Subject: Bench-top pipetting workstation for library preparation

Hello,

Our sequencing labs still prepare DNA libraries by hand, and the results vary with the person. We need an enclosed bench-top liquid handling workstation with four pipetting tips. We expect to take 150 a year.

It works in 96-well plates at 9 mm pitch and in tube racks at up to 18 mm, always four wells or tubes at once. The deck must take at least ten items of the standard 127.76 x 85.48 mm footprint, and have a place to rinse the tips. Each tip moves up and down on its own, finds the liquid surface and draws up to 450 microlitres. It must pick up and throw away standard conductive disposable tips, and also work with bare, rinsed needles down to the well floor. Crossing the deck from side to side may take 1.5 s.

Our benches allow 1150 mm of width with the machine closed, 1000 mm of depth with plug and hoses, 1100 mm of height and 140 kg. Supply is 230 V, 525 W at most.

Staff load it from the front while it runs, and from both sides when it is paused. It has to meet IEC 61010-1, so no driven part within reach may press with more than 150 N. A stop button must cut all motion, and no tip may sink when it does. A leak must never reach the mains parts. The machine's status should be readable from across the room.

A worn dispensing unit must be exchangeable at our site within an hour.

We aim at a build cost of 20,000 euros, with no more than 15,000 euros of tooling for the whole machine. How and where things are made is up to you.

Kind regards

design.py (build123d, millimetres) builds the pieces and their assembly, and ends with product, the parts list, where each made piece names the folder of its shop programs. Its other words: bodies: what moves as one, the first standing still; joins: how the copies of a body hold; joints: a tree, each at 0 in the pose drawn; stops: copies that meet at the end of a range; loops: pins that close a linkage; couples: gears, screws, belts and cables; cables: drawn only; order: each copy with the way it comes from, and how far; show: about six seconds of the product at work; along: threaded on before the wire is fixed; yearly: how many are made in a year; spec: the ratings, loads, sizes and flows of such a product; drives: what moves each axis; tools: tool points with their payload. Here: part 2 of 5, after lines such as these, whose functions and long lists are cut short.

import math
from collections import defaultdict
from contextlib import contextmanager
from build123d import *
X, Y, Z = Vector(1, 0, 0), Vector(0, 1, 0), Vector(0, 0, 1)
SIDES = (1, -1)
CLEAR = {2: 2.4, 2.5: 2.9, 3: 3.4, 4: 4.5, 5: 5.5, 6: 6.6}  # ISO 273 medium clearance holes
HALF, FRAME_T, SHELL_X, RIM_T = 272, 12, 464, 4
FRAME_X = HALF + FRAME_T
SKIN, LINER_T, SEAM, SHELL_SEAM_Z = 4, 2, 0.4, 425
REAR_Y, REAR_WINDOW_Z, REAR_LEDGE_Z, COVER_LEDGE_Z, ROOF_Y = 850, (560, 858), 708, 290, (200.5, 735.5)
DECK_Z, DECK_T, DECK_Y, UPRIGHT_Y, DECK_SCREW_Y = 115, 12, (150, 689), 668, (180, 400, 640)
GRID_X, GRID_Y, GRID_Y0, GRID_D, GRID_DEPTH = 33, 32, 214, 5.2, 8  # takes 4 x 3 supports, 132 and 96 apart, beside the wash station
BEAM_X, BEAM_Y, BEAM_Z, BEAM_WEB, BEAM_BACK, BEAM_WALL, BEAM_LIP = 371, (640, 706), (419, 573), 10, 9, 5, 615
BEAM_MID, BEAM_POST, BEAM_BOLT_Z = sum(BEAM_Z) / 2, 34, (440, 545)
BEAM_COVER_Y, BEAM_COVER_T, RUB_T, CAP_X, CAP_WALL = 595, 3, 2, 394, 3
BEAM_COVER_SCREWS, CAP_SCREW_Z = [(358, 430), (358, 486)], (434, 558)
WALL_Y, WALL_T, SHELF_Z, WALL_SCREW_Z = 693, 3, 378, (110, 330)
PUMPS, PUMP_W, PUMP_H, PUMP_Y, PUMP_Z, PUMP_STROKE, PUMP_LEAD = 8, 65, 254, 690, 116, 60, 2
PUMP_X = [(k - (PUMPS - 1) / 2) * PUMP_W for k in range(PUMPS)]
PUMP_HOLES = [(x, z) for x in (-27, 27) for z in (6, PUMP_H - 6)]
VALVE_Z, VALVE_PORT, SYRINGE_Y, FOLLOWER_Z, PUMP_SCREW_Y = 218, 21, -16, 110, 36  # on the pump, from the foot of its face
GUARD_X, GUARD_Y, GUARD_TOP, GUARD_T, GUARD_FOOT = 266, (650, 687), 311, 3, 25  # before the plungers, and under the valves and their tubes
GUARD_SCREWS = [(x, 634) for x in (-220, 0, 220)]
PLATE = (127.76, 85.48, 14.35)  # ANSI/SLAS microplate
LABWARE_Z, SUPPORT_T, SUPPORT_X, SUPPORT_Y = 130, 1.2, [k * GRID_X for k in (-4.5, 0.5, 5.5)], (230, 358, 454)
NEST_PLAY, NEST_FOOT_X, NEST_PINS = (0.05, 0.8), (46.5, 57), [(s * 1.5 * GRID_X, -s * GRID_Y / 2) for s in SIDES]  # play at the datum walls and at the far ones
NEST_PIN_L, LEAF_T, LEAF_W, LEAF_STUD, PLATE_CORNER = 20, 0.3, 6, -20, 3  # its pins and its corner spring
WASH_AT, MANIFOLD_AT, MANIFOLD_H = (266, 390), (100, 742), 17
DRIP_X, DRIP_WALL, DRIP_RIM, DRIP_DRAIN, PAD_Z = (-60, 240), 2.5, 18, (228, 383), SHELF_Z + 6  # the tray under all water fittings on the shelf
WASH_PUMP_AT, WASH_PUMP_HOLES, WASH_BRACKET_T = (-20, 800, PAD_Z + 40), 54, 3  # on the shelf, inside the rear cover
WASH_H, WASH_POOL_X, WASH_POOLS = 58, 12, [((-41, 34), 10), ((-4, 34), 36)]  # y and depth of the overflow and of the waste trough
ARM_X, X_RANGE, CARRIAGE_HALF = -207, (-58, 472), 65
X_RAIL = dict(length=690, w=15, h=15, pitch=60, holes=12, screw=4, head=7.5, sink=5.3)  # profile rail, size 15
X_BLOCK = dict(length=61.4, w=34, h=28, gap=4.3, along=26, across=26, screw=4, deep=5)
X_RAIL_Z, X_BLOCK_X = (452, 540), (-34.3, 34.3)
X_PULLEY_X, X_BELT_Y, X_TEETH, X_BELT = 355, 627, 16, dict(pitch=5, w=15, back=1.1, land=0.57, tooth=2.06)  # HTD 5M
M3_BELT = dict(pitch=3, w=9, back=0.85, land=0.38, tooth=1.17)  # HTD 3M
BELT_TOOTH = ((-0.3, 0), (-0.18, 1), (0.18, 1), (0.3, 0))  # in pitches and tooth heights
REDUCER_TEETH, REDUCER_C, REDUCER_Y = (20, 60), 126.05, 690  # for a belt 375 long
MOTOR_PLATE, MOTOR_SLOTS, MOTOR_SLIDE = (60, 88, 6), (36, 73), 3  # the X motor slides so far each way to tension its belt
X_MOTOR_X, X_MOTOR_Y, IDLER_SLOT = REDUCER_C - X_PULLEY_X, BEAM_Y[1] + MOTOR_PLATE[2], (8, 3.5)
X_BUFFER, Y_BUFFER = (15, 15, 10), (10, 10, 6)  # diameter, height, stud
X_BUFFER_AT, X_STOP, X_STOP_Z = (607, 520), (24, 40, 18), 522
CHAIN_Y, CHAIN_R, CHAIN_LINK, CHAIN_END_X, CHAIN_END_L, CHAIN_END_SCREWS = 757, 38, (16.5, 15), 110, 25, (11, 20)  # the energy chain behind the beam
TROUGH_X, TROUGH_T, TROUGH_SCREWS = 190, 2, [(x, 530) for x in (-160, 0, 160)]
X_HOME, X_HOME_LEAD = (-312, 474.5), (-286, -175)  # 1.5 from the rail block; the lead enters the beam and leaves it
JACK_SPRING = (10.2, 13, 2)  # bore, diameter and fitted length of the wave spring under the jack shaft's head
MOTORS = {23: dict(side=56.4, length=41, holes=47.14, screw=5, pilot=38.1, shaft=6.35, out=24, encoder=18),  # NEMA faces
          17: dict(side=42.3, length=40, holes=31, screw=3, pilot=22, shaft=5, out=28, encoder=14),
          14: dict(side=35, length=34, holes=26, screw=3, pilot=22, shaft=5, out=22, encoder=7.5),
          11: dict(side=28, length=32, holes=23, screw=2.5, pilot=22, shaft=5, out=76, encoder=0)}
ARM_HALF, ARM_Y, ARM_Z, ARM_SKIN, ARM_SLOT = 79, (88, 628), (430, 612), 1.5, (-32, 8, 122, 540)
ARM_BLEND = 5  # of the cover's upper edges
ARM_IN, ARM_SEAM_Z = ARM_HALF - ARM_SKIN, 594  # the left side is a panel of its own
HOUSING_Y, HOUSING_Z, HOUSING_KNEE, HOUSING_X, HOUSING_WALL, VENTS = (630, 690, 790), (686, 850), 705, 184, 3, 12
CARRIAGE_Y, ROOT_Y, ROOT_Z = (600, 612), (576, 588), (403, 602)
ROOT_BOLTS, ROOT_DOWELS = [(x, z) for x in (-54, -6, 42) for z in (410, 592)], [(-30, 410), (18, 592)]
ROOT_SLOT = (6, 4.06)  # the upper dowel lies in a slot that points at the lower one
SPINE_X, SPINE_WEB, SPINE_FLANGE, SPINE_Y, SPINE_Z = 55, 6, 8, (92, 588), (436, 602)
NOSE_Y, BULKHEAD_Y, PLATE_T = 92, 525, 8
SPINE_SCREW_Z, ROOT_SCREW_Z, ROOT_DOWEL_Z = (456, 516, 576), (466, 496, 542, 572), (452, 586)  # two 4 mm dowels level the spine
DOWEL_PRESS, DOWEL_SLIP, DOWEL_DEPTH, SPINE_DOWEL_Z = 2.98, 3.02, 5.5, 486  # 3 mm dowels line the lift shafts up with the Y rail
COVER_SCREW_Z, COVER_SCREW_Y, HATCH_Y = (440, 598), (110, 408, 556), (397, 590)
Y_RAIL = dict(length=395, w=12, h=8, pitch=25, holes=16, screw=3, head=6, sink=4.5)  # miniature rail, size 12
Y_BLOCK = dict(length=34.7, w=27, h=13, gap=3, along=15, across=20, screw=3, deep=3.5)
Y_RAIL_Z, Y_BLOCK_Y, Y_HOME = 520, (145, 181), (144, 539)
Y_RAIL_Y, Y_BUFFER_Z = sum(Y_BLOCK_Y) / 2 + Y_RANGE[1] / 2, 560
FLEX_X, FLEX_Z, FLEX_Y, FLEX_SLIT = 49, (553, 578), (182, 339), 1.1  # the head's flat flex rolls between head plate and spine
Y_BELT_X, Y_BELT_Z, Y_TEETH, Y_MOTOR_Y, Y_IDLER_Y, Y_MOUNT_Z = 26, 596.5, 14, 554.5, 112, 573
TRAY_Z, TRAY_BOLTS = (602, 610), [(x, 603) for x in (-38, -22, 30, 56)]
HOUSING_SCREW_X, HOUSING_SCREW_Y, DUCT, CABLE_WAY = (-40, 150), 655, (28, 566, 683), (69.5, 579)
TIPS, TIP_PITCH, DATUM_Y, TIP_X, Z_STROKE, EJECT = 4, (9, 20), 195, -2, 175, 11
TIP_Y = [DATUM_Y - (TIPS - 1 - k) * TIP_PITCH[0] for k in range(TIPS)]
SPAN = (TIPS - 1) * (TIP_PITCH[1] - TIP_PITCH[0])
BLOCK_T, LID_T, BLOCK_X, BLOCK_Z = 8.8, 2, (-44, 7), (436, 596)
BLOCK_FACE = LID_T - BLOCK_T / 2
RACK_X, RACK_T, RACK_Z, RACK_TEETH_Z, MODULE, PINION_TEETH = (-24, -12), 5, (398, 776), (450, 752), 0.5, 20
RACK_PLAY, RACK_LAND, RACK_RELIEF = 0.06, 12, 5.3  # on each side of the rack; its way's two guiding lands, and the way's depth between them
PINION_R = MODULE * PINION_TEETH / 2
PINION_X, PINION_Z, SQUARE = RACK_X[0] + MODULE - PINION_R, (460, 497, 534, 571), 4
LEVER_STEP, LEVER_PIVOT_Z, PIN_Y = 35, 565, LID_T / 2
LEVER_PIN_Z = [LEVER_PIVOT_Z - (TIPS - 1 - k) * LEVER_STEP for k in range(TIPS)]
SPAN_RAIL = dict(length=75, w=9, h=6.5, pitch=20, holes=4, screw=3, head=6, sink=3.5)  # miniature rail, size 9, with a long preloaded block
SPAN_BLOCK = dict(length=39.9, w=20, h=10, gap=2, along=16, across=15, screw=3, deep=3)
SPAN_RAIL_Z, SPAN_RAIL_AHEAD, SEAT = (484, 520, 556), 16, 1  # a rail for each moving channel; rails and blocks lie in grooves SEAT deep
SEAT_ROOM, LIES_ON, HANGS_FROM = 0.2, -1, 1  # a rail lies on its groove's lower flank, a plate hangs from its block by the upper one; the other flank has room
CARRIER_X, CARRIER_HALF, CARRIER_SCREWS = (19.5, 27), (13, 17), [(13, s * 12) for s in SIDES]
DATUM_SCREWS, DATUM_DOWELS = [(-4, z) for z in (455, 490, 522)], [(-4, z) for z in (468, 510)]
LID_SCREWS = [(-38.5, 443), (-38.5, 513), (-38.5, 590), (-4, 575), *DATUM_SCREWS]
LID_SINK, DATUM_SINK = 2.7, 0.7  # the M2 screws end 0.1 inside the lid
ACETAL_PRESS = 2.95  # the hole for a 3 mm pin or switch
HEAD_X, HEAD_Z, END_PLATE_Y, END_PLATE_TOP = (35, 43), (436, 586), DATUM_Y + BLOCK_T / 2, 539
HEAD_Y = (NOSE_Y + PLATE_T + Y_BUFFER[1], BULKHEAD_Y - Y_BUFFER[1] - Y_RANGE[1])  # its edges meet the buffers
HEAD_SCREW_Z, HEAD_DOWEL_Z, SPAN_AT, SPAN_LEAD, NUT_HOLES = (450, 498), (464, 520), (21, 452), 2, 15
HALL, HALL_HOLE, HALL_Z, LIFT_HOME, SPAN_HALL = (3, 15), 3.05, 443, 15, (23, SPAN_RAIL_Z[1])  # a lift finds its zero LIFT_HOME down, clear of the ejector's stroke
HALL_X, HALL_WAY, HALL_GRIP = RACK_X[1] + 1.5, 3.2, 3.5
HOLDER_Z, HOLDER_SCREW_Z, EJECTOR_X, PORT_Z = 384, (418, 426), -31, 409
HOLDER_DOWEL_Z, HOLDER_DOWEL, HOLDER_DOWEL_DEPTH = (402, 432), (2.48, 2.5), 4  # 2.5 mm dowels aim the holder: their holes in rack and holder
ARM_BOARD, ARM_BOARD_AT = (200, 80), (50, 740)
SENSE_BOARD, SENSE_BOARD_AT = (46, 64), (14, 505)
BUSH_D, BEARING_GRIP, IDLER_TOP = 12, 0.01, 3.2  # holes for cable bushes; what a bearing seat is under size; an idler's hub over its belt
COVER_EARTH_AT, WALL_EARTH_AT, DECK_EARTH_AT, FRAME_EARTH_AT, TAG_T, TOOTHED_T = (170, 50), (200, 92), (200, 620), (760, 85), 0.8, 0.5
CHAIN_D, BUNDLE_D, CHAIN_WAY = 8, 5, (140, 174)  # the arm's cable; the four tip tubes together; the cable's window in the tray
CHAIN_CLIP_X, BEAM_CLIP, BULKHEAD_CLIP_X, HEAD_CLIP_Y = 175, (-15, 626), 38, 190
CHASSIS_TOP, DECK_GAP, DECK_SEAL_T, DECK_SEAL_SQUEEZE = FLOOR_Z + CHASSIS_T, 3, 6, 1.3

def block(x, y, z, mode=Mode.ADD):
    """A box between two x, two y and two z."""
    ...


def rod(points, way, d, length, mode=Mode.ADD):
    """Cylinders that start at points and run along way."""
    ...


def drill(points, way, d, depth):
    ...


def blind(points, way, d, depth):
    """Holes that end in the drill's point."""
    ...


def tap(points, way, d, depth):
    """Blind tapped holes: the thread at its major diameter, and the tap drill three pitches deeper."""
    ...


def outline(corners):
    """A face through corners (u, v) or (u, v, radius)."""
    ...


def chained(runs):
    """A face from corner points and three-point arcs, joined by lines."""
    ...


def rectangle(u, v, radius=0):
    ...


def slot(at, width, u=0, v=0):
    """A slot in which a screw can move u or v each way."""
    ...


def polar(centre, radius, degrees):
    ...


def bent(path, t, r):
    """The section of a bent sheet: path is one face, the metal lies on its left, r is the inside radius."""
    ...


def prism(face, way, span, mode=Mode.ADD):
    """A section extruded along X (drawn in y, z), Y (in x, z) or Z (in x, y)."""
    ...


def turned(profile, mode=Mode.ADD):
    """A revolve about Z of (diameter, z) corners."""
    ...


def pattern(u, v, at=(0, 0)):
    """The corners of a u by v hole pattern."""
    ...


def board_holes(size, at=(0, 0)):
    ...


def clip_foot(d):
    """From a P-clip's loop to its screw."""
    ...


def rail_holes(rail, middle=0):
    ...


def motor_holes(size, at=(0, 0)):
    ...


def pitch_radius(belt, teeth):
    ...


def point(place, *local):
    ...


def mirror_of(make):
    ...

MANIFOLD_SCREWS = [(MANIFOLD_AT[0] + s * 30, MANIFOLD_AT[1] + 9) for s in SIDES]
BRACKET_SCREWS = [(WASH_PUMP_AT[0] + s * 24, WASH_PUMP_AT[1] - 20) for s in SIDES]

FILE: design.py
def make_pump_wall():
    with BuildPart() as wall:
        t = WALL_T
        prism(bent([(812, SHELF_Z), (WALL_Y, SHELF_Z), (WALL_Y, 80)], t, t), X, (2 * t - HALF, HALF - 2 * t))
        prism(bent([(-HALF, WALL_Y + 26), (-HALF, WALL_Y), (HALF, WALL_Y), (HALF, WALL_Y + 26)], t, t), Z, (90, 360))
        prism(rectangle((PUMP_X[0] - 30, PUMP_X[-1] + 30), (PUMP_Z + 12, PUMP_Z + PUMP_H - 12), 2), Y, (WALL_Y, WALL_Y + t), Mode.SUBTRACT)
        drill([(x + u, WALL_Y, PUMP_Z + v) for x in PUMP_X for u, v in PUMP_HOLES], Y, 3, t)
        drill([(-300, WALL_Y + 16, z) for z in WALL_SCREW_Z], X, CLEAR[4], 600)
        drill([(x, y, SHELF_Z) for x, y in MANIFOLD_SCREWS + BRACKET_SCREWS], -Z, 3, t)
        drill([(WALL_EARTH_AT[0], WALL_Y, WALL_EARTH_AT[1])], Y, CLEAR[4], t)
    return wall.part


def make_plunger_guard():
    """A clear sheet, bent hot, that stands on the deck and keeps hands off the plungers. Its top is notched for the syringes."""
    with BuildPart() as guard:
        t, side, under, (front, rear) = GUARD_T, GUARD_X, GUARD_TOP - GUARD_T, GUARD_Y
        prism(bent([(front - GUARD_FOOT, DECK_Z), (front, DECK_Z), (front, under), (rear, under)], t, t), X, (2 * t - side, side - 2 * t))
        prism(bent([(-side, rear), (-side, front - t), (side, front - t), (side, rear)], t, t), Z, (DECK_Z + 8, under - 5))
        for x in PUMP_X:
            prism(rectangle((x - 6, x + 6), (PUMP_Y + SYRINGE_Y - 6, rear + 10), 5), Z, (under - 1, GUARD_TOP + 1), Mode.SUBTRACT)
        drill([(x, y, DECK_Z) for x, y in GUARD_SCREWS], Z, 5, t)
    return guard.part


def make_drip_tray():
    """Keeps leaks from the electrics below, and drains through the rear cover. Its front closes the gap under the beam."""
    with BuildPart() as tray:
        t, (left, right), rear, (x, y), (u, v, _) = DRIP_WALL, DRIP_X, REAR_Y - 0.5, MANIFOLD_AT, WASH_PUMP_AT
        block(DRIP_X, (WALL_Y, rear), (SHELF_Z, SHELF_Z + DRIP_RIM))
        prism(rectangle((left + t, right - t), (WALL_Y + t, rear - t), 4), Z, (SHELF_Z + t, SHELF_Z + DRIP_RIM), Mode.SUBTRACT)
        block((left, HALF - 2 * WALL_T), (WALL_Y, WALL_Y + t), (SHELF_Z, BEAM_Z[0] - 2))
        block((x - 36, x + 36), (y - 14, y + 14), (SHELF_Z, PAD_Z))  # pads keep the screws out of the wet
        block((u - 31, u + 31), (v - 30, v), (SHELF_Z, PAD_Z))
        drill([(a, b, SHELF_Z) for a, b in MANIFOLD_SCREWS + BRACKET_SCREWS], Z, CLEAR[3], PAD_Z - SHELF_Z)
        drill([(x + a, WALL_Y, z + c) for a, _, c in MANIFOLD_PORTS for z in MANIFOLD_Z], Y, 4, t)  # tube ways
        drain = [(DRIP_DRAIN[0], rear - t, DRIP_DRAIN[1])]
        rod(drain, Y, 9, 18)
        drill(drain, Y, 4.8, 18)
    return tray.part


def make_wash_bracket():
    with BuildPart() as bracket:
        (x, y, z), t = WASH_PUMP_AT, WASH_BRACKET_T
        prism(bent([(y - 30, PAD_Z), (y, PAD_Z), (y, z + 34)], t, t), X, (x - 31, x + 31))
        drill([WASH_PUMP_AT], -Y, 38, t)
        drill([(x, y, z + s * WASH_PUMP_HOLES / 2) for s in SIDES], -Y, 3, t)
        drill([(u, v, PAD_Z) for u, v in BRACKET_SCREWS], Z, CLEAR[3], t)
    return bracket.part


def make_deck():
    with BuildPart() as deck:
        half = [(FRAME_X, DECK_Y[0], 2), (FRAME_X, UPRIGHT_Y - DECK_GAP, 2), (HALF - DECK_GAP, UPRIGHT_Y - DECK_GAP, 6.5), (HALF - DECK_GAP, DECK_Y[1], 2)]
        prism(outline(half + [(-x, y, r) for x, y, r in half[::-1]]), Z, (-DECK_T, 0))
        drill([(GRID_X * i, GRID_Y0 + GRID_Y * k, 0) for i in range(-8, 9) for k in range(10)], -Z, GRID_D, GRID_DEPTH)
        tap([(*DECK_EARTH_AT, -DECK_T)], Z, 4, 8)
        tap([(x, y, 0) for x, y in GUARD_SCREWS], -Z, 4, 8)
        screws = [(s * (HALF + FRAME_T / 2), y, 0) for s in SIDES for y in DECK_SCREW_Y]
        drill(screws, -Z, CLEAR[4], DECK_T)
        drill(screws, -Z, 8, 4.5)
    return deck.part


def make_deck_seal():
    """Closed-cell foam, squeezed by the deck: it closes the gap to the pump wall and round both uprights, and keeps spills out of the electrics."""
    with BuildPart() as seal:
        side, front, rear = HALF - DECK_GAP - DECK_SEAL_SQUEEZE, UPRIGHT_Y - DECK_GAP - DECK_SEAL_SQUEEZE, DECK_Y[1] - DECK_SEAL_SQUEEZE
        half = [(side, rear, 1), (side, front, 6.5 + DECK_SEAL_SQUEEZE), (FRAME_X, front), (FRAME_X, UPRIGHT_Y), (HALF, UPRIGHT_Y), (HALF, WALL_Y + 4), (HALF - 2 * WALL_T, WALL_Y)]
        prism(outline(half + [(-x, *rest) for x, *rest in half[::-1]]), Z, (-DECK_SEAL_T, 0))
    return seal.part


# The labware's far corner, with x along the diagonal
LEAF = Pos(PLATE[0] / 2 - PLATE_CORNER, PLATE[1] / 2 - PLATE_CORNER, 0) * Rot(0, 0, 45) * Pos(PLATE_CORNER, 0, 0)


def support(height):
    """A folded nest for one microplate footprint: two pins stand in the deck's grid, and a spring holds the labware against the left and front walls.
    Its four feet stand outside the outermost wells, so that no tip can rock it."""
    with BuildPart() as nest:
        t, floor, (inner, outer) = SUPPORT_T, LABWARE_Z - DECK_Z, NEST_FOOT_X
        (left, right), (front, rear) = ((-side / 2 - NEST_PLAY[0] - t, side / 2 + NEST_PLAY[1] + t) for side in PLATE[:2])
        block((-outer, outer), (front + 2 * t, rear - 2 * t), (floor - t, floor))
        for s in SIDES:
            prism(bent([(rear, 0), (rear, floor), (front, floor), (front, 0)], t, t / 2), X, (s * inner, s * outer))
            prism(bent([(left, height), (left, floor - t), (right, floor - t), (right, height)], t, t / 2), Y, (s * 24, s * 35))
            prism(bent([(front, height), (front, floor - t), (rear, floor - t), (rear, height)], t, t / 2), X, (s * 28, s * 44))
        drill([(x, y, floor) for x, y in NEST_PINS] + [point(LEAF, LEAF_STUD, 0, floor)], -Z, 3, t)  # for flush press-in studs
    return nest.part


def make_corner_spring():
    """Loops under the nest's floor, and presses on the labware's skirt with 2 N; free, its nose stands 3 further in."""
    with BuildPart() as leaf:
        floor = LABWARE_Z - DECK_Z
        under, low = floor - SUPPORT_T - LEAF_T, floor - 11
        prism(bent([(LEAF_STUD - 5, under), (LEAF_STUD + 6, under), (LEAF_STUD + 6, low), (7, low), (-0.2, floor + 1.3), (4.5, floor + 9.5)], LEAF_T, 1.5), Y, (-LEAF_W / 2, LEAF_W / 2))
        drill([(LEAF_STUD, 0, under)], Z, 3.1, LEAF_T)
    return leaf.part


def make_low_support():
    return support(26)


def make_tall_support():
    return support(46)


WASH_WELL, WASH_DRAIN = (-6, -36.5), (0, 46, WASH_H - WASH_POOLS[1][1] + 4.2)
WASH_PINS = [(8 * GRID_X - WASH_AT[0], s * GRID_Y / 2) for s in SIDES]


def make_wash_station():
    with BuildPart() as bowl:
        prism(rectangle((-17, 17), (-46, 46), 4), Z, (0, WASH_H))
        for y, depth in WASH_POOLS:
            prism(rectangle((-WASH_POOL_X, WASH_POOL_X), y, 6.5), Z, (WASH_H - depth, WASH_H), Mode.SUBTRACT)
        drill([(WASH_WELL[0], WASH_WELL[1] + TIP_PITCH[0] * k, WASH_H) for k in range(TIPS)], -Z, 5.5, 35)  # a well for each tip, which overflows into the trough
        tap([(x, y, 0) for x, y in WASH_PINS], Z, 5, 11.5)  # two set screws stand in the deck's grid
        drill([WASH_DRAIN], -Y, 8, WASH_DRAIN[1] - WASH_POOLS[1][0][1])  # M8
    return bowl.part


MANIFOLD_PORTS, MANIFOLD_INLET = [((k - 1.5) * 12, -14, 9) for k in range(TIPS)], (36, 1, 9)
MANIFOLD_Z = (PAD_Z, PAD_Z + MANIFOLD_H)  # the lower one takes water straight from the bottle, the upper one from the wash pump


def make_manifold():
    with BuildPart() as body:
        block((-36, 36), (-14, 14), (0, MANIFOLD_H))
        tap([MANIFOLD_INLET], -X, 5, 7)
        blind([MANIFOLD_INLET], -X, 4.2, 57.5)
        tap(MANIFOLD_PORTS, Y, 5, 6)
        drill(MANIFOLD_PORTS, Y, 2, 15)
        drill([(x - MANIFOLD_AT[0], y - MANIFOLD_AT[1], 0) for x, y in MANIFOLD_SCREWS], Z, CLEAR[3], MANIFOLD_H)
    return body.part


# ---------------------------------------------------------------- X beam
BEAM_BOLTS = [(s * (HALF + FRAME_T / 2), BEAM_Y[1], z) for s in SIDES for z in BEAM_BOLT_Z]
CAP_SCREWS = [(s * (BEAM_X - 11), BEAM_Y[1], z) for s in SIDES for z in CAP_SCREW_Z]
X_STOP_X = ARM_X + X_RANGE[1] + CARRIAGE_HALF + X_BUFFER[1] + X_STOP[0] / 2
X_STOP_SCREWS = [(s * X_STOP_X + u * X_STOP[0] / 4, X_STOP_Z) for s in SIDES for u in SIDES]
MOTOR_PLATE_SCREWS = pattern(*MOTOR_SLOTS, (X_MOTOR_X, BEAM_MID))
TROUGH_Z = TRAY_Z[0] - CHAIN_LINK[1] - 2 * CHAIN_R


def beam_section():
    """The corners of the beam's outside and of its hollow."""
    (front, back), (low, high), t = BEAM_Y, BEAM_Z, BEAM_WALL
    return ([(BEAM_LIP, low), (back, low), (back, high), (BEAM_LIP, high), (BEAM_LIP, high - t), (front, high - t), (front, low + t), (BEAM_LIP, low + t)],
            [(front + BEAM_WEB, low + t), (back - BEAM_BACK, low + t), (back - BEAM_BACK, high - t), (front + BEAM_WEB, high - t)])


def make_beam():
    with BuildPart() as beam:
        front, back = BEAM_Y
        outside, hollow = beam_section()
        prism(outline(outside) - outline(hollow), X, (-BEAM_X, BEAM_X))
        drill([(x, front, z) for x in rail_holes(X_RAIL) for z in X_RAIL_Z] + [(x, front, z) for x, z in X_STOP_SCREWS], Y, 4, BEAM_WEB)
        drill([(X_HOME[0], front, X_HOME[1])], Y, 3, BEAM_WEB)
        drill([(X_HOME_LEAD[0], front, X_HOME[1])], Y, BUSH_D, BEAM_WEB)
        drill([(X_HOME_LEAD[1], back, X_HOME[1])], -Y, BUSH_D, BEAM_BACK)
        drill([(-X_PULLEY_X, front, BEAM_MID)], Y, 22 - BEARING_GRIP, back - front)  # seats of two flanged 6900 bearings
        u, v = IDLER_SLOT
        prism(rectangle((X_PULLEY_X - u, X_PULLEY_X + u), (BEAM_MID - v, BEAM_MID + v), v), Y, (front, front + BEAM_WEB), Mode.SUBTRACT)  # the idler tensions the belt here
        drill([(X_MOTOR_X, back, BEAM_MID)], -Y, MOTORS[23]["pilot"] + 0.1, BEAM_BACK)  # lets the motor's pulley through
        drill([(x, back, z) for x, z in MOTOR_PLATE_SCREWS], -Y, 5, BEAM_BACK)
        drill([(x, back, z) for x, z in TROUGH_SCREWS], -Y, 4, BEAM_BACK)
        drill(BEAM_BOLTS, -Y, 6, BEAM_BACK)
        drill(CAP_SCREWS, -Y, CLEAR[3], BEAM_BACK)
        drill([(BEAM_CLIP[0], BEAM_CLIP[1] + clip_foot(BUNDLE_D), BEAM_Z[0])], Z, 3, BEAM_WALL)
    return beam.part


def make_x_motor_plate():
    with BuildPart() as plate:
        u, v, t = MOTOR_PLATE
        prism(rectangle((-u / 2, u / 2), (-v / 2, v / 2), 4) - [slot(p, CLEAR[5], MOTOR_SLIDE) for p in pattern(*MOTOR_SLOTS)], Y, (0, t))
        drill([(0, 0, 0)], Y, MOTORS[23]["pilot"] + 0.3, t)  # NEMA 23 face
        drill([(x, 0, z) for x, z in motor_holes(23)], Y, 5, t)
    return plate.part


def make_x_stop():
    """Stands on the beam's web, and meets the carriage's buffer end on."""
    with BuildPart() as stop:
        u, v, w = X_STOP
        block((-u / 2, u / 2), (-v, 0), (-w / 2, w / 2))
        screws = [(s * u / 4, -v, 0) for s in SIDES]
        drill(screws, Y, CLEAR[4], v)
        drill(screws, Y, 8, 4.5)
    return stop.part


def make_chain_trough():
    with BuildPart() as trough:
        t, back, lip = TROUGH_T, BEAM_Y[1], CHAIN_Y + CHAIN_LINK[0] / 2 + 3 * TROUGH_T
        prism(bent([(back, TROUGH_SCREWS[0][1] + 8), (back, TROUGH_Z - t), (lip, TROUGH_Z - t), (lip, TROUGH_Z + 12)], t, t), X, (-TROUGH_X, TROUGH_X))
        drill([(x, back, z) for x, z in TROUGH_SCREWS], Y, CLEAR[4], t)
        drill([(CHAIN_END_X + x, CHAIN_Y, TROUGH_Z) for x in CHAIN_END_SCREWS] + [(CHAIN_CLIP_X, CHAIN_Y - clip_foot(CHAIN_D), TROUGH_Z)], -Z, 3, t)
    return trough.part


STRIP_SCREW = (251, 427)
BEAM_SEAM_Z, BEAM_SEAM = (454, 555), (2, 0.8)  # the two seams along the cover are grooves of this width and depth


def make_beam_cover(blank=False):
    with BuildPart() as cover:
        block((-BEAM_X, BEAM_X), (0, BEAM_COVER_T), BEAM_Z)
        for z in () if blank else BEAM_SEAM_Z:
            block((-BEAM_X, BEAM_X), (0, BEAM_SEAM[1]), (z - BEAM_SEAM[0] / 2, z + BEAM_SEAM[0] / 2), Mode.SUBTRACT)
        drill([(s * x, 0, z) for s in SIDES for x, z in BEAM_COVER_SCREWS], Y, CLEAR[3], BEAM_COVER_T)
        drill([(STRIP_SCREW[0], 0, STRIP_SCREW[1])], Y, 3, BEAM_COVER_T)
    return cover.part


def make_rub_strip():
    """The dark strip along the beam cover."""
    with BuildPart() as strip:
        prism(outline([(-340, 432, 3), (195, 432, 20), (217, 440, 2), (192, 452, 20), (-340, 452, 3)]), Y, (-RUB_T, 0))
    return strip.part


def make_right_cap():
    with BuildPart() as cap:
        front, back = BEAM_COVER_Y - 1, BEAM_Y[1] + 1
        prism(rectangle((front, back), (BEAM_Z[0] - 2, BEAM_Z[1] + 2), 14), X, (BEAM_X, CAP_X))
        fillet(cap.faces().sort_by(Axis.X)[-1].edges(), 12)
        prism(rectangle((front + CAP_WALL + 2, back - CAP_WALL - 2), (BEAM_Z[0] + CAP_WALL, BEAM_Z[1] - CAP_WALL), 10), X, (BEAM_X, CAP_X - 2 * CAP_WALL), Mode.SUBTRACT)
        face = BEAM_COVER_Y + BEAM_COVER_T
        block((BEAM_X - 20, CAP_X - 5), (face, face + 11), (BEAM_COVER_SCREWS[0][1] - 5, BEAM_COVER_SCREWS[1][1] + 6))  # takes the cover's screws
        drill([(x, face, z) for x, z in BEAM_COVER_SCREWS], Y, 2.3, 11)
        inside = BEAM_Y[1] - BEAM_BACK
        for z in CAP_SCREW_Z:
            block((BEAM_X - 18, CAP_X - 5), (inside - 12, inside), (z - 6, z + 6))
        drill([p for p in CAP_SCREWS if p[0] > 0], -Y, 2.3, BEAM_BACK + 12)
    return cap.part


def make_left_cap():
    with BuildPart() as cap:
        add(mirror_of(make_right_cap))
    return cap.part


def hub_z(belt):
    """From the middle of a pulley's teeth to its set screw or cross pin."""
    return -belt["w"] / 2 - 2 - HUB_L / 2


JACK_L, HUB_L = 100, 7  # from under its head; a pulley's hub
JACK_HEAD_Y = BEAM_Y[1] + 1.5 + JACK_SPRING[2]
JACK_PINS = [JACK_HEAD_Y - y - hub_z(belt) for y, belt in ((REDUCER_Y, M3_BELT), (X_BELT_Y, X_BELT))]


def make_jack_shaft():
    """A wave spring under its head draws the X pulley against the front bearing, and takes up what the beam's depth strays."""
    with BuildPart() as shaft:
        turned([(0, -3), (12.4, -3), (13, -2.7), (13, 0), (9.99, 0), (9.99, JACK_L - 0.5), (9, JACK_L), (0, JACK_L)])
        drill([(0, 5, z) for z in JACK_PINS], -Y, 3, 10)  # a cross pin for each pulley
    return shaft.part


def block_screws(sizes, u, v):
    return [p for a in u for b in v for p in pattern(sizes["along"], sizes["across"], (a, b))]


X_CLAMP_SCREWS, CARRIAGE_GAP = [(s * 7, BEAM_MID + 1) for s in SIDES], (BEAM_Z[0] - 2, BEAM_Z[1] + 5)
X_JAW_SCREWS = [(s * 15, CARRIAGE_Y[1] + 3.7, BEAM_MID + 20) for s in SIDES]


def make_x_carriage():
    with BuildPart() as plate:
        x, (front, back), step = (-CARRIAGE_HALF, CARRIAGE_HALF), CARRIAGE_Y, ROOT_Y[1]
        block(x, CARRIAGE_Y, ROOT_Z)
        block(x, (step, front), (ROOT_Z[0], CARRIAGE_GAP[0]))  # the beam cover passes between these two steps
        block(x, (step, front), (CARRIAGE_GAP[1], ROOT_Z[1]))
        screws = [(u, front, v) for u, v in block_screws(X_BLOCK, X_BLOCK_X, X_RAIL_Z) + X_CLAMP_SCREWS]
        drill(screws, Y, CLEAR[4], back - front)
        drill(screws, Y, 8, 4.5)
        tap([(u, step, v) for u, v in ROOT_BOLTS], Y, 6, 16)
        for s in SIDES:
            tap([(s * CARRIAGE_HALF, *X_BUFFER_AT)], -s * X, 4, X_BUFFER[2] + 1)
        drill([(u, step, v) for u, v in ROOT_DOWELS], Y, 3.98, back - step)
        tap([(u, v, ROOT_Z[1]) for u, v in TRAY_BOLTS], -Z, 4, 14)
    return plate.part


def belt_way(belt, teeth, start, end):
    """The slit in a clamp for the upper run of a belt, from start to end along it: the belt's own form, with no play."""
    r, p = pitch_radius(belt, teeth), belt["pitch"]
    land, corners = r - belt["land"], []
    for k in range(math.ceil(start / p + 0.5), math.floor(end / p - 0.5) + 1):
        corners += [(p * (k + u), land - belt["tooth"] * v) for u, v in BELT_TOOTH]
    return outline([(start, land), *corners, (end, land), (end, r + belt["back"]), (start, r + belt["back"])])


def make_x_clamp():
    """Pushed on over the belt's edge; two screws across the slit draw its upper jaw down on the belt."""
    with BuildPart() as clamp:
        front, top = CARRIAGE_Y[1], X_JAW_SCREWS[0][2]
        block((-20, 20), (front, BEAM_Y[0] - 1.5), (BEAM_MID - 6, top))
        along = ARM_X + X_PULLEY_X
        prism(belt_way(X_BELT, X_TEETH, along - 26, along + 26).moved(Pos(-along, BEAM_MID)), Y, (front, X_BELT_Y + X_BELT["w"] / 2 + 0.5), Mode.SUBTRACT)
        drill([(x, front, z) for x, z in X_CLAMP_SCREWS], Y, 5, 10)  # for M4 heat-set inserts
        drill(X_JAW_SCREWS, -Z, CLEAR[3], 7)
        drill(X_JAW_SCREWS, -Z, 2.3, 18)
    return clamp.part


# ---------------------------------------------------------------- arm
SIDE_SCREW_Z, IDLER_SCREWS, Y_MOUNT_SCREWS = (460, 580), [(Y_BELT_X + s * 8, 584) for s in SIDES], [(Y_MOTOR_Y + s * 7.5, Y_MOUNT_Z + 4) for s in SIDES]
HEAD_MID = sum(HEAD_X) / 2
RAIL_DOWELS = [(Y_RAIL_Y + s * 7 * Y_RAIL["pitch"], Y_RAIL_Z - Y_RAIL["w"] / 2 - 1.5) for s in SIDES]  # the rail's lower edge lies on them
PLATE_DOWELS = [(y + PLATE_T / 2, SPINE_DOWEL_Z) for y in (NOSE_Y, BULKHEAD_Y)]
FLEX_SCREWS = [(y, FLEX_Z[0] - 8.5) for y in (FLEX_Y[0] + 10, FLEX_Y[1] - 10)]
SPINE_CABLES = [(Y_HOME[0] + 26, 546), (FLEX_Y[1] + 20, FLEX_Z[0]), (Y_MOTOR_Y, 500)]


def root_slot():
    """In x and z: it keeps the plate from turning about the lower dowel, whatever the dowels' distance."""
    (length, width), (lower, upper) = ROOT_SLOT, ROOT_DOWELS
    slant = math.degrees(math.atan2(upper[1] - lower[1], upper[0] - lower[0]))
    return slot((0, 0), width, u=(length - width) / 2).moved(Pos(*upper) * Rot(0, 0, slant))


def make_root_plate():
    with BuildPart() as plate:
        block((-CARRIAGE_HALF, SPINE_X), ROOT_Y, ROOT_Z)
        drill([(x, ROOT_Y[0], z) for x, z in ROOT_BOLTS], Y, CLEAR[6], 12)
        drill([(x, ROOT_Y[0], z) for x, z in ROOT_DOWELS[:1]], Y, 4.02, 12)
        prism(root_slot(), Y, ROOT_Y, Mode.SUBTRACT)
        tap([(SPINE_X, sum(ROOT_Y) / 2, z) for z in ROOT_SCREW_Z], -X, 5, 12)
        drill([(SPINE_X, sum(ROOT_Y) / 2, z) for z in ROOT_DOWEL_Z], -X, 3.98, 11.5)
    return plate.part


def spine_section():
    (low, high), web, t = SPINE_Z, SPINE_X + SPINE_WEB, SPINE_FLANGE
    return [(SPINE_X, low), (ARM_IN, low), (ARM_IN, low + t), (web, low + t), (web, high - t), (ARM_IN, high - t), (ARM_IN, high), (SPINE_X, high)]


SPINE_PLATE_SCREWS = [(y + PLATE_T / 2, z) for y in (NOSE_Y, BULKHEAD_Y) for z in SPINE_SCREW_Z]

def make_spine():
    with BuildPart() as spine:
        prism(outline(spine_section()), Y, (SPINE_Y[0] - 1.5, SPINE_Y[1]))
        for points, d in (([(y, Y_RAIL_Z) for y in rail_holes(Y_RAIL, Y_RAIL_Y)] + [Y_HOME] + FLEX_SCREWS, 3), (RAIL_DOWELS + PLATE_DOWELS, DOWEL_PRESS), (SPINE_PLATE_SCREWS + Y_MOUNT_SCREWS, CLEAR[4]),
                          ([(sum(ROOT_Y) / 2, z) for z in ROOT_SCREW_Z], CLEAR[5]), ([(sum(ROOT_Y) / 2, z) for z in ROOT_DOWEL_Z], 4.02), (SPINE_CABLES, BUSH_D)):
            drill([(SPINE_X, y, z) for y, z in points], X, d, SPINE_WEB)
        tap([(ARM_IN, y, z) for y in COVER_SCREW_Y for z in COVER_SCREW_Z], -X, 3, 9)
        drill([(*CABLE_WAY, SPINE_Z[1])], -Z, BUSH_D, SPINE_FLANGE)
    return spine.part


def make_flex_shelf():
    """Carries the lower run of the head's flat flex, whose end is pinched in the slit."""
    with BuildPart() as shelf:
        x, top = (HEAD_X[1] + 1, SPINE_X), FLEX_Z[0] - FLEX_SLIT / 2
        block(x, FLEX_Y, (top - 3, top))
        block((SPINE_X - 2, SPINE_X), FLEX_Y, (top - 13, top))
        block(x, (FLEX_Y[1] - 8, FLEX_Y[1]), (top, top + 4))
        block((x[0] + 2, SPINE_X), FLEX_Y, (top, top + FLEX_SLIT), Mode.SUBTRACT)
        drill([(SPINE_X, y, z) for y, z in FLEX_SCREWS], -X, CLEAR[3], 2)
    return shelf.part


def cross_plate(y, shape):
    """A plate across the arm: it butts on the spine at a dowel, carries a Y buffer, and the side panel is screwed to its free edge."""
    prism(shape, Y, (y, y + PLATE_T))
    tap([(SPINE_X, y + PLATE_T / 2, z) for z in SPINE_SCREW_Z], -X, 4, 12)
    blind([(SPINE_X, y + PLATE_T / 2, SPINE_DOWEL_Z)], -X, DOWEL_SLIP, DOWEL_DEPTH)
    tap([(-ARM_IN, y + PLATE_T / 2, z) for z in SIDE_SCREW_Z], X, 3, 8)
    drill([(HEAD_MID, y, Y_BUFFER_Z)], Y, 4, PLATE_T)


def make_nose_plate():
    with BuildPart() as plate:
        cross_plate(NOSE_Y, rectangle((-ARM_IN, SPINE_X), SPINE_Z) - rectangle((-10, 30), (452, 562), 8))
        seats = [(PINION_X, NOSE_Y + PLATE_T, z) for z in PINION_Z]
        drill(seats, -Y, 16 - BEARING_GRIP, 5)  # 688 bearings
        drill(seats, -Y, 13.5, PLATE_T)
        drill([(x, NOSE_Y, z) for x, z in IDLER_SCREWS], Y, CLEAR[3], PLATE_T)
    return plate.part


def make_bulkhead():
    with BuildPart() as plate:
        low, high = SPINE_Z
        notch = [(2, low), (2, 500, 6.5), (38.5, 500, 6.5), (38.5, low)]  # the span motor runs into it
        cross_plate(BULKHEAD_Y, outline([(-ARM_IN, low), *notch, (SPINE_X, low), (SPINE_X, 586), (8, 586, 6.5), (8, high), (-ARM_IN, high)]))
        for z in PINION_Z:
            drill([(PINION_X, BULKHEAD_Y, z)], Y, MOTORS[14]["pilot"] + 0.1, PLATE_T)  # NEMA 14 face
            drill([(u, BULKHEAD_Y, v) for u, v in motor_holes(14, (PINION_X, z))], Y, CLEAR[3], PLATE_T)
        tap([(BULKHEAD_CLIP_X + clip_foot(BUNDLE_D), BULKHEAD_Y + PLATE_T / 2, low)], Z, 3, 5.5)
    return plate.part


def make_y_mount():
    with BuildPart() as plate:
        block((Y_BELT_X - 21, SPINE_X), (Y_MOTOR_Y - 21, Y_MOTOR_Y + 21), (Y_MOUNT_Z, Y_MOUNT_Z + PLATE_T))
        drill([(Y_BELT_X, Y_MOTOR_Y, Y_MOUNT_Z)], Z, MOTORS[17]["pilot"] + 0.1, PLATE_T)  # NEMA 17 face
        drill([(x, y, Y_MOUNT_Z) for x, y in motor_holes(17, (Y_BELT_X, Y_MOTOR_Y))], Z, CLEAR[3], PLATE_T)
        tap([(SPINE_X, y, z) for y, z in Y_MOUNT_SCREWS], -X, 4, 8)
    return plate.part


def make_idler_bracket():
    with BuildPart() as bracket:
        back, z = NOSE_Y + PLATE_T, IDLER_SCREWS[0][1]
        prism(rectangle((Y_BELT_X - 13, Y_BELT_X + 13), (back, back + 22)) - rectangle((Y_BELT_X - 2.25, Y_BELT_X + 2.25), (Y_IDLER_Y - 5.5, Y_IDLER_Y + 5.5), 2.25), Z, (z - 4, z + 4))
        tap([(x, back, z) for x, z in IDLER_SCREWS], Y, 3, 10)
    return bracket.part


def make_tray():
    """The housing's floor, on top of the X carriage."""
    with BuildPart() as tray:
        w = ARM_HALF - HOUSING_WALL
        side, rear, step = HOUSING_X - HOUSING_WALL - 0.2, HOUSING_Y[2] - HOUSING_WALL, HOUSING_Y[1] + HOUSING_WALL + 7
        shape = outline([(0.2 - w, 590), (w, 590), (w, step, 6.5), (side, step, 6.5), (side, rear, 6.5), (0.2 - w, rear, 6.5)])
        prism(shape - rectangle((-70, -20), (640, 690), 7) - rectangle(CHAIN_WAY, (CHAIN_Y - 11, CHAIN_Y + 11), 7), Z, TRAY_Z)
        drill([(CHAIN_END_X + x, CHAIN_Y, TRAY_Z[1]) for x in CHAIN_END_SCREWS], -Z, 3, PLATE_T)
        drill([(x, y, TRAY_Z[1]) for x, y in TRAY_BOLTS], -Z, CLEAR[4], PLATE_T)
        drill([(x, y, TRAY_Z[1]) for x, y in TRAY_BOLTS], -Z, 8, 4.2)
        drill([(x, y, TRAY_Z[1]) for x, y in board_holes(ARM_BOARD, ARM_BOARD_AT)], -Z, 3, PLATE_T)
        z = sum(TRAY_Z) / 2
        tap([(x, rear, z) for x in HOUSING_SCREW_X], -Y, 3, 7)
        tap([(w, HOUSING_SCREW_Y, z)], -X, 3, 7)
    return tray.part


HOUSING_LEAN = Pos(0, HOUSING_Y[0], HOUSING_KNEE) * Rot(-math.degrees(math.atan2(12, HOUSING_Z[1] - HOUSING_KNEE)), 0, 0)  # the vent face


def housing_side(inset, vented):
    """The side outline of the vented part or of the box beside it."""
    (front, step, rear), top, foot = HOUSING_Y, HOUSING_Z[1] - inset, TRAY_Z[0]
    face = [(front + 12 + 0.92 * inset, top, 10 - inset), (front + inset, HOUSING_KNEE - 0.04 * inset, 100 - inset), (front + inset, foot)] if vented else [(step + inset, top, 8 - inset), (step + inset, foot)]
    return outline([(rear - inset, foot), (rear - inset, top, 8 - inset), *face])


def make_housing():
    with BuildPart() as hood:
        t, front, z = HOUSING_WALL, HOUSING_Y[0], sum(TRAY_Z) / 2
        prism(housing_side(0, True) - housing_side(t, True), X, (-ARM_HALF, ARM_HALF))
        prism(housing_side(0, False) - housing_side(t, False), X, (ARM_HALF, HOUSING_X))
        block((ARM_HALF, ARM_HALF + t), (HOUSING_Y[1], HOUSING_Y[1] + 10), (0, 900), Mode.SUBTRACT)  # bend relief
        block((-ARM_HALF, ARM_HALF), (front, front + t), (0, TRAY_Z[1] + 0.2), Mode.SUBTRACT)
        block((8 - ARM_HALF, ARM_HALF - 8), (front, front + t), (HOUSING_Z[0], HOUSING_Z[0] + 3), Mode.SUBTRACT)
        prism(rectangle((CABLE_WAY[0] - 20, CABLE_WAY[0] + 3), (628, 662), 4), Y, (front, front + t), Mode.SUBTRACT)
        with Locations(*[HOUSING_LEAN * Pos(0, 0, 22 + 8.2 * k) for k in range(VENTS)]):
            Box(60, 4 * t, 4.4, mode=Mode.SUBTRACT)
        drill([(x, HOUSING_Y[2], z) for x in HOUSING_SCREW_X], -Y, CLEAR[3], t)
    return hood.part


def housing_cheek(shape, holes=()):
    with BuildPart() as cheek:
        prism(shape, X, (0, HOUSING_WALL))
        for y, z in holes:
            drill([(0, y, z)], X, CLEAR[3], HOUSING_WALL)
    return cheek.part


def make_left_cheek():
    return housing_cheek(housing_side(HOUSING_WALL + 0.05, True))


def make_right_cheek():
    return housing_cheek(housing_side(HOUSING_WALL + 0.05, False))


def make_step_cheek():
    return housing_cheek(housing_side(HOUSING_WALL + 0.05, True) & rectangle((0, HOUSING_Y[1] + HOUSING_WALL), (0, 900)), [(HOUSING_SCREW_Y, sum(TRAY_Z) / 2)])


def make_duct():
    """Leads the cables from the spine into the housing."""
    with BuildPart() as duct:
        (left, front, top), rear, floor = DUCT, HOUSING_Y[0], ARM_Z[1] + 0.2
        for t, mode in ((0, Mode.ADD), (2, Mode.SUBTRACT)):
            prism(outline([(front + t, floor), (rear, floor), (rear, top - t), (front + 6 + t, top - t, 24 - t)]), X, (left + t, ARM_HALF - t), mode)
    return duct.part


def make_arm_cover():
    with BuildPart() as cover:
        t, r, (front, rear), (low, top) = ARM_SKIN, ARM_BLEND, ARM_Y, ARM_Z
        prism(bent([(ARM_HALF, low), (ARM_HALF, top), (-ARM_HALF, top), (-ARM_HALF, ARM_SEAM_Z)], t, r - t), Y, (front + r, rear))
        prism(bent([(front + 10, top), (front, top), (front, low)], t, r - t), X, (r - ARM_HALF, ARM_HALF - r))
        block((-ARM_HALF, ARM_HALF), (front, front + t), (low, top - r - t))
        for s, foot in zip(SIDES, (low, ARM_SEAM_Z)):
            block((s * ARM_IN, s * ARM_HALF), (front + t + SEAM, front + r), (foot, top - r - t))
        block((-90, 90), (BEAM_COVER_Y - RUB_T - 2, 700), (0, BEAM_Z[1] + 4), Mode.SUBTRACT)  # passes over the beam
        prism(rectangle(ARM_SLOT[:2], ARM_SLOT[2:], 5), Z, (top - t, top), Mode.SUBTRACT)
        prism(rectangle((CABLE_WAY[0] - 14, CABLE_WAY[0] + 2.5), (CABLE_WAY[1] - 8, CABLE_WAY[1] + 24), 4), Z, (top - t, top), Mode.SUBTRACT)
        prism(rectangle((HATCH_Y[0] + 22, HATCH_Y[1] - 14), (452, 591), 4), X, (ARM_IN, ARM_HALF), Mode.SUBTRACT)
        drill([(ARM_HALF, y, z) for y in COVER_SCREW_Y for z in COVER_SCREW_Z], -X, CLEAR[3], t)
    return cover.part


def make_arm_panel():
    with BuildPart() as panel:
        (front, rear), low, top, step = ARM_Y, ARM_Z[0], ARM_SEAM_Z - 0.2, BEAM_COVER_Y - RUB_T - 2
        prism(outline([(front + ARM_SKIN + 0.2, low), (step, low, 2), (step, BEAM_Z[1] + 4, 2), (rear, BEAM_Z[1] + 4, 2), (rear, top), (front + ARM_SKIN + 0.2, top)]), X, (-ARM_HALF, -ARM_IN))
        drill([(-ARM_HALF, y + PLATE_T / 2, z) for y in (NOSE_Y, BULKHEAD_Y) for z in SIDE_SCREW_Z], X, CLEAR[3], ARM_SKIN)
    return panel.part


def make_hatch():
    with BuildPart() as hatch:
        shape = rectangle(HATCH_Y, (ARM_Z[0] + 4, ARM_Z[1] - 7), 3) - rectangle((483, 574), (552, 591), 2)
        for z in (478, 502):
            shape -= rectangle((430, 570), (z - 4, z + 4), 3)
        prism(shape, X, (0, ARM_SKIN))
        drill([(0, y, z) for y in COVER_SCREW_Y[1:] for z in COVER_SCREW_Z], X, CLEAR[3], ARM_SKIN)
    return hatch.part


def square_bore(length):
    Box(SQUARE_BORE, SQUARE_BORE, length, align=(Align.CENTER, Align.CENTER, Align.MIN), mode=Mode.SUBTRACT)


COUPLING_L, COUPLING_SCREWS, SHAFT_END, JOURNAL_L, SHAFT_L, SQUARE_BORE = 23, (3.5, 19.5), 12.5, 13, 415, SQUARE + 0.04
SHAFT_NOSE = [(3, 0), (4.98, 2), (4.98, 11), (6, 11.5)]  # finds the pinions, and fits the coupling's round bore
JOURNAL_BORE, SHAFT_TAIL = 5, [(4.2, 0), (4.98, 0.4), (4.98, 14), (6, 14.5)]  # from the other end: the turned corners centre it in the journal


def make_square_shaft():
    """Drawn bar, h11; both ends are turned on the corners, and set screws bear on a flat."""
    with BuildPart() as shaft:
        block((-SQUARE / 2, SQUARE / 2), (-SQUARE / 2, SQUARE / 2), (0, SHAFT_L))
        turned([(0, 0), *SHAFT_NOSE, *[(d, SHAFT_L - z) for d, z in SHAFT_TAIL[::-1]], (0, SHAFT_L)], Mode.INTERSECT)
    return shaft.part


def make_journal():
    with BuildPart() as hub:
        turned([(0, 0), (13.2, 0), (14, 0.4), (14, 7), (10, 7), (10, 8), (7.99, 8), (7.99, JOURNAL_L - 0.4), (7.2, JOURNAL_L), (0, JOURNAL_L)])
        drill([(0, 0, 0)], Z, JOURNAL_BORE, JOURNAL_L)
        drill([(0, 7, 3.5)], -Y, 3, 7)
    return hub.part


# ---------------------------------------------------------------- head
Y_CLAMP_Y, Y_RUN_X = (147, 183), Y_BELT_X + pitch_radius(M3_BELT, Y_TEETH)
Y_CLAMP_SCREWS = [(HEAD_MID, y) for y in (Y_CLAMP_Y[0] + 5, Y_CLAMP_Y[1] - 5)]
Y_JAW_SCREWS = [(Y_RUN_X + 3.2, sum(Y_CLAMP_Y) / 2 + s * 7, Y_BELT_Z + 9) for s in SIDES]
SPAN_RAIL_Y = [y - SPAN_RAIL_AHEAD for y in TIP_Y[:-1]]
SPAN_STOP = (TIP_Y[0] - SPAN - CARRIER_HALF[0] - 2, SPAN_RAIL_Z[0] + 14)  # a 4 mm dowel, which the first carrier meets
HEAD_CLIP_X = HEAD_MID - clip_foot(BUNDLE_D)


def groove_flanks(z, width, datum):
    return z + datum * width / 2, z - datum * (width / 2 + SEAT_ROOM)


def groove(x, z, width, datum):
    """The seat of a rail or a rail block, along the arm."""
    block(x, (-50, ARM_Y[1]), groove_flanks(z, width, datum), Mode.SUBTRACT)


def make_head_plate():
    with BuildPart() as plate:
        (face, back), (front, tail), (low, high), rear = HEAD_X, HEAD_Y, HEAD_Z, END_PLATE_Y
        neck, shoulder = END_PLATE_TOP + 6, Y_BUFFER_Z + 12
        prism(outline([(front, low), (rear, low), (rear, neck, 5.5), (tail, neck), (tail, shoulder), (rear, shoulder, 5.5), (rear, high), (front + 18, high), (front + 18, shoulder, 5.5), (front, shoulder)]), X, HEAD_X)
        groove((back - SEAT, back), Y_RAIL_Z, Y_BLOCK["w"], HANGS_FROM)
        for middle, z in zip(SPAN_RAIL_Y, SPAN_RAIL_Z):
            groove((face, face + SEAT), z, SPAN_RAIL["w"], LIES_ON)
            drill([(face, y, z) for y in rail_holes(SPAN_RAIL, middle)], X, 3, back - face)
        screws = [(face, y, z) for y, z in block_screws(Y_BLOCK, Y_BLOCK_Y, [Y_RAIL_Z])]
        drill(screws, X, CLEAR[3], back - face)
        drill(screws, X, 6, 4)
        drill([(face, *SPAN_STOP)], X, 3.98, back - face)
        tap([(HEAD_MID, rear, z) for z in HEAD_SCREW_Z], -Y, 3, 9)
        drill([(HEAD_MID, rear, z) for z in HEAD_DOWEL_Z], -Y, DOWEL_SLIP, DOWEL_DEPTH)
        tap([(x, y, high) for x, y in Y_CLAMP_SCREWS], -Z, 3, 7)
        tap([(HEAD_MID, HEAD_CLIP_Y, low)], Z, 3, 5.5)
    return plate.part


def make_channel_carrier():
    """Its foot sits on a rail block; its spar is as thin as the channel, which is dowelled to its end and screwed to its face."""
    with BuildPart() as carrier:
        (face, back), (u, v) = CARRIER_X, CARRIER_HALF
        block(CARRIER_X, (-u, u), (-v, v))
        block((BLOCK_X[1], face), (BLOCK_FACE, BLOCK_T / 2), (-v, v))
        groove((back - SEAT, back), 0, SPAN_BLOCK["w"], HANGS_FROM)
        screws = [(face, y, z) for y, z in block_screws(SPAN_BLOCK, [0], [0])]
        drill(screws, X, CLEAR[3], back - face)
        drill(screws, X, 6, 3)
        drill([(BLOCK_X[1], PIN_Y, 0)], X, DOWEL_PRESS, DOWEL_DEPTH)
        screws = [(x, BLOCK_T / 2, z) for x, z in CARRIER_SCREWS]
        drill(screws, -Y, CLEAR[2.5], BLOCK_T)
        drill(screws, -Y, 5, LID_SINK)
        drill([(SPAN_HALL[0], u, 0)], -Y, HALL_HOLE, 2)  # the middle carrier has a magnet here
    return carrier.part


END_DOWELS = DATUM_DOWELS + [(HEAD_MID, z) for z in HEAD_DOWEL_Z]


def make_rear_end_plate():
    """Carries the datum channel, the span motor and the sense board."""
    with BuildPart() as plate:
        block((-10, HEAD_X[1]), (0, PLATE_T), (HEAD_Z[0], END_PLATE_TOP))
        drill([(SPAN_AT[0], 0, SPAN_AT[1])], Y, MOTORS[11]["pilot"] + 0.1, PLATE_T)  # NEMA 11 face
        for points, d in (([(HEAD_MID, z) for z in HEAD_SCREW_Z], CLEAR[3]), (END_DOWELS, DOWEL_PRESS), (motor_holes(11, SPAN_AT), CLEAR[2.5]), (DATUM_SCREWS, CLEAR[2]),
                          (board_holes(SENSE_BOARD, SENSE_BOARD_AT), 3), ([SPAN_HALL], HALL_HOLE)):
            drill([(x, 0, z) for x, z in points], Y, d, PLATE_T)
        drill([(x, PLATE_T, z) for x, z in DATUM_SCREWS], -Y, 4.5, DATUM_SINK)
    return plate.part


def make_y_clamp():
    """Two screws over the belt draw its slit shut, and keep the belt in. Its leg pinches the flat flex."""
    with BuildPart() as clamp:
        run, foot, leg = Y_RUN_X, HEAD_Z[1], (Y_CLAMP_Y[1] - 8, Y_CLAMP_Y[1])
        block((run - 6, HEAD_X[1]), Y_CLAMP_Y, (foot, foot + 5))
        block((run - 6, run + 3.2), Y_CLAMP_Y, (foot, Y_BELT_Z + 12.5))
        block((HEAD_X[1], SPINE_X - 1), leg, (FLEX_Z[1] - 4, foot + 5))
        block((HEAD_X[1], SPINE_X - 3), leg, (FLEX_Z[1] - FLEX_SLIT / 2, FLEX_Z[1] + FLEX_SLIT / 2), Mode.SUBTRACT)
        way = belt_way(M3_BELT, Y_TEETH, Y_MOTOR_Y - Y_CLAMP_Y[1] - 4, Y_MOTOR_Y - Y_CLAMP_Y[0] + 4)
        prism(way.moved(Pos(Y_BELT_X, Y_MOTOR_Y) * Rot(0, 0, -90)), Z, (Y_BELT_Z - M3_BELT["w"] / 2 - 0.5, 620), Mode.SUBTRACT)
        drill([(x, y, foot) for x, y in Y_CLAMP_SCREWS], Z, CLEAR[3], 5)
        drill(Y_JAW_SCREWS, -X, CLEAR[3], 3)
        drill(Y_JAW_SCREWS, -X, 2.3, 10)
    return clamp.part


PINION_L, PINION_FACE, PINION_HUB = 8.4, (1.7, 6.5), 8
RACK_WAY = (RACK_X[0] - RACK_PLAY, RACK_X[1] + RACK_PLAY, RACK_T + 2 * RACK_PLAY)  # its sides and depth
RACK_FREE_Z = (BLOCK_Z[0] + RACK_LAND, BLOCK_Z[1] - RACK_LAND)  # here neither floor nor lid touches the rack, so the way may bow with heat


def make_channel_block():
    """One of four: it guides its rack and holds its pinion at one of four stations; the other shafts pass freely."""
    with BuildPart() as body:
        (left, right), (low, high), face = BLOCK_X, BLOCK_Z, BLOCK_FACE
        striker = [(EJECTOR_X - 4, low, 3.5), (EJECTOR_X - 4, 399.2), (EJECTOR_X + 4, 399.2), (EJECTOR_X + 4, low, 2.5)]
        prism(outline([(left, low), *striker, (right, low), (right, high), (left, high)]), Y, (face, BLOCK_T / 2))
        block(RACK_WAY[:2], (face, face + RACK_WAY[2]), (low - 1, high), Mode.SUBTRACT)
        prism(rectangle(RACK_WAY[:2], RACK_FREE_Z, 4.5), Y, (face, face + RACK_RELIEF), Mode.SUBTRACT)
        stations = [(PINION_X, face, z) for z in PINION_Z]
        drill(stations, Y, 12, RACK_WAY[2])
        drill(stations, Y, PINION_HUB + 0.05, BLOCK_T)
        blind([(right, PIN_Y, z) for z in SPAN_RAIL_Z], -X, DOWEL_SLIP, DOWEL_DEPTH)
        drill([(x, face, z) for x, z in DATUM_DOWELS], Y, DOWEL_SLIP, BLOCK_T)
        blind([(right, PIN_Y, HALL_Z)], -X, ACETAL_PRESS, right - HALL_X)  # the lift's home switch, gripped only at its nose
        drill([(right, PIN_Y, HALL_Z)], -X, HALL_WAY, right - HALL_X - HALL_GRIP)
        screws = [(x, BLOCK_T / 2, z) for x, z in LID_SCREWS]
        drill(screws, -Y, CLEAR[2], BLOCK_T)
        drill(screws, -Y, 4.5, LID_SINK)
        blind([(left, PIN_Y, z) for z in LEVER_PIN_Z], X, ACETAL_PRESS, 7.5)
    return body.part


def lid(ear):
    with BuildPart() as plate:
        (left, right), (low, high), (x, z) = BLOCK_X, BLOCK_Z, SPAN_AT
        edge, foot, head = CARRIER_X[0] - 0.5, SPAN_RAIL_Z[0] - CARRIER_HALF[1], SPAN_RAIL_Z[-1] + CARRIER_HALF[1]
        tab = [(right, z - 13, 2), (x + 8, z - 13, 3), (x + 8, z + 13, 3), (edge, z + 13, 1)] if ear else [(right, foot, 2), (edge, foot, 1)]
        prism(outline([(left, low, 1), (right, low, 1), *tab, (edge, head, 1), (right, head, 2), (right, high, 1), (left, high, 1)]), Y, (-BLOCK_T / 2, BLOCK_FACE))
        for points, d in (([(PINION_X, v) for v in PINION_Z], 8.2), ([(u, v + w) for u, v in CARRIER_SCREWS for w in SPAN_RAIL_Z], 2.5), (LID_SCREWS, 2)):
            drill([(u, -BLOCK_T / 2, v) for u, v in points], Y, d, LID_T)
        prism(rectangle((RACK_X[0] - 1.5, RACK_X[1] + 0.5), RACK_FREE_Z, 1), Y, (-BLOCK_T / 2, BLOCK_FACE), Mode.SUBTRACT)
        if ear:
            drill([(x, -BLOCK_T / 2, z)], Y, 6, LID_T)
            drill([(x, -BLOCK_T / 2, z + s * NUT_HOLES / 2) for s in SIDES], Y, CLEAR[2.5], LID_T)
    return plate.part


def make_channel_lid():
    return lid(False)


def make_lead_lid():
    return lid(True)


BACKLASH, PRESSURE = 0.04, math.radians(20)
RACK_PITCH = math.pi * MODULE
RACK_GAPS = [RACK_TEETH_Z[0] + k * RACK_PITCH for k in range(int((RACK_TEETH_Z[1] - RACK_TEETH_Z[0]) / RACK_PITCH) + 1)]
RACK_PIN_Z = BLOCK_Z[1] + Z_STROKE + 1


def make_rack():
    """Milled on all four sides, since they guide it."""
    with BuildPart() as rack:
        (tip, back), (low, high) = RACK_X, RACK_Z
        middle = RACK_PITCH / 4 + BACKLASH / 2
        mouth, root = middle + MODULE * math.tan(PRESSURE), middle - 1.25 * MODULE * math.tan(PRESSURE)
        teeth = [p for z in RACK_GAPS[::-1] for p in ((tip, z + mouth), (tip + 2.25 * MODULE, z + root), (tip + 2.25 * MODULE, z - root), (tip, z - mouth))]
        prism(outline([(tip, low), (back, low), (back, high), (tip, high), *teeth]), Y, (-RACK_T / 2, RACK_T / 2))
        drill([(back, 0, z) for z in HOLDER_SCREW_Z], -X, 2.5, back - tip)
        drill([(back, 0, z) for z in HOLDER_DOWEL_Z], -X, HOLDER_DOWEL[0], back - tip)
        drill([(back, 0, RACK_PIN_Z)], -X, 2, back - tip)
        blind([(back, 0, HALL_Z + LIFT_HOME)], -X, HALL_HOLE, 2)  # for the home magnet
    return rack.part


def make_pinion():
    with BuildPart() as pinion:
        base, root, tip = PINION_R * math.cos(PRESSURE), PINION_R - 1.25 * MODULE, PINION_R + MODULE
        involute = lambda r: math.tan(math.acos(base / r)) - math.acos(base / r)
        half = lambda r: math.degrees((RACK_PITCH / 2 - BACKLASH) / 2 / PINION_R + involute(PINION_R) - involute(max(r, base)))
        runs = []
        for k in range(PINION_TEETH):
            a = 360 * k / PINION_TEETH
            rising, falling = ([polar((0, 0), r, a + s * half(r)) for r in (root, base, (base + tip) / 2, tip)] for s in (-1, 1))
            runs += [(rising[0],), tuple(rising[1:]), tuple(falling[:0:-1]), (falling[0],)]
        prism(chained(runs), Z, PINION_FACE)
        rod([(0, 0, 0)], Z, PINION_HUB, PINION_L)
        square_bore(PINION_L)
    return pinion.part


LEVER_ANGLES = [math.degrees(math.atan(p / LEVER_STEP)) for p in TIP_PITCH]
LEVER_T, LEVER_X = 3, BLOCK_X[0] - 0.3


def make_span_lever():
    """Pivots on the datum block; the other three blocks' pins lie at 1, 2 and 3 steps from the pivot, so the tips stay evenly spaced."""
    with BuildPart() as lever:
        closed, opened = (math.hypot(LEVER_STEP, p) for p in TIP_PITCH)
        shape = rectangle((-6, 6), (-3 * opened - 8, 6), 6)
        for k in (1, 2, 3):
            shape -= rectangle((-1.52, 1.52), (-k * opened - 3, -k * closed + 3), 1.52)
        prism(shape, X, (-LEVER_T, 0))
        drill([(0, 0, 0)], -X, 3.04, LEVER_T)
    return lever.part


def make_lever_pin():
    """Knurled where it sits in the acetal, smooth where the lever runs."""
    with BuildPart() as pin:
        turned([(0, -10.2), (2.4, -10.2), (3, -9.7), (3, 0), (5, 0), (5, 1.2), (4.4, 1.5), (0, 1.5)])
    return pin.part


RACK_Y = BLOCK_FACE + RACK_PLAY + RACK_T / 2  # the rack's middle, from the block's
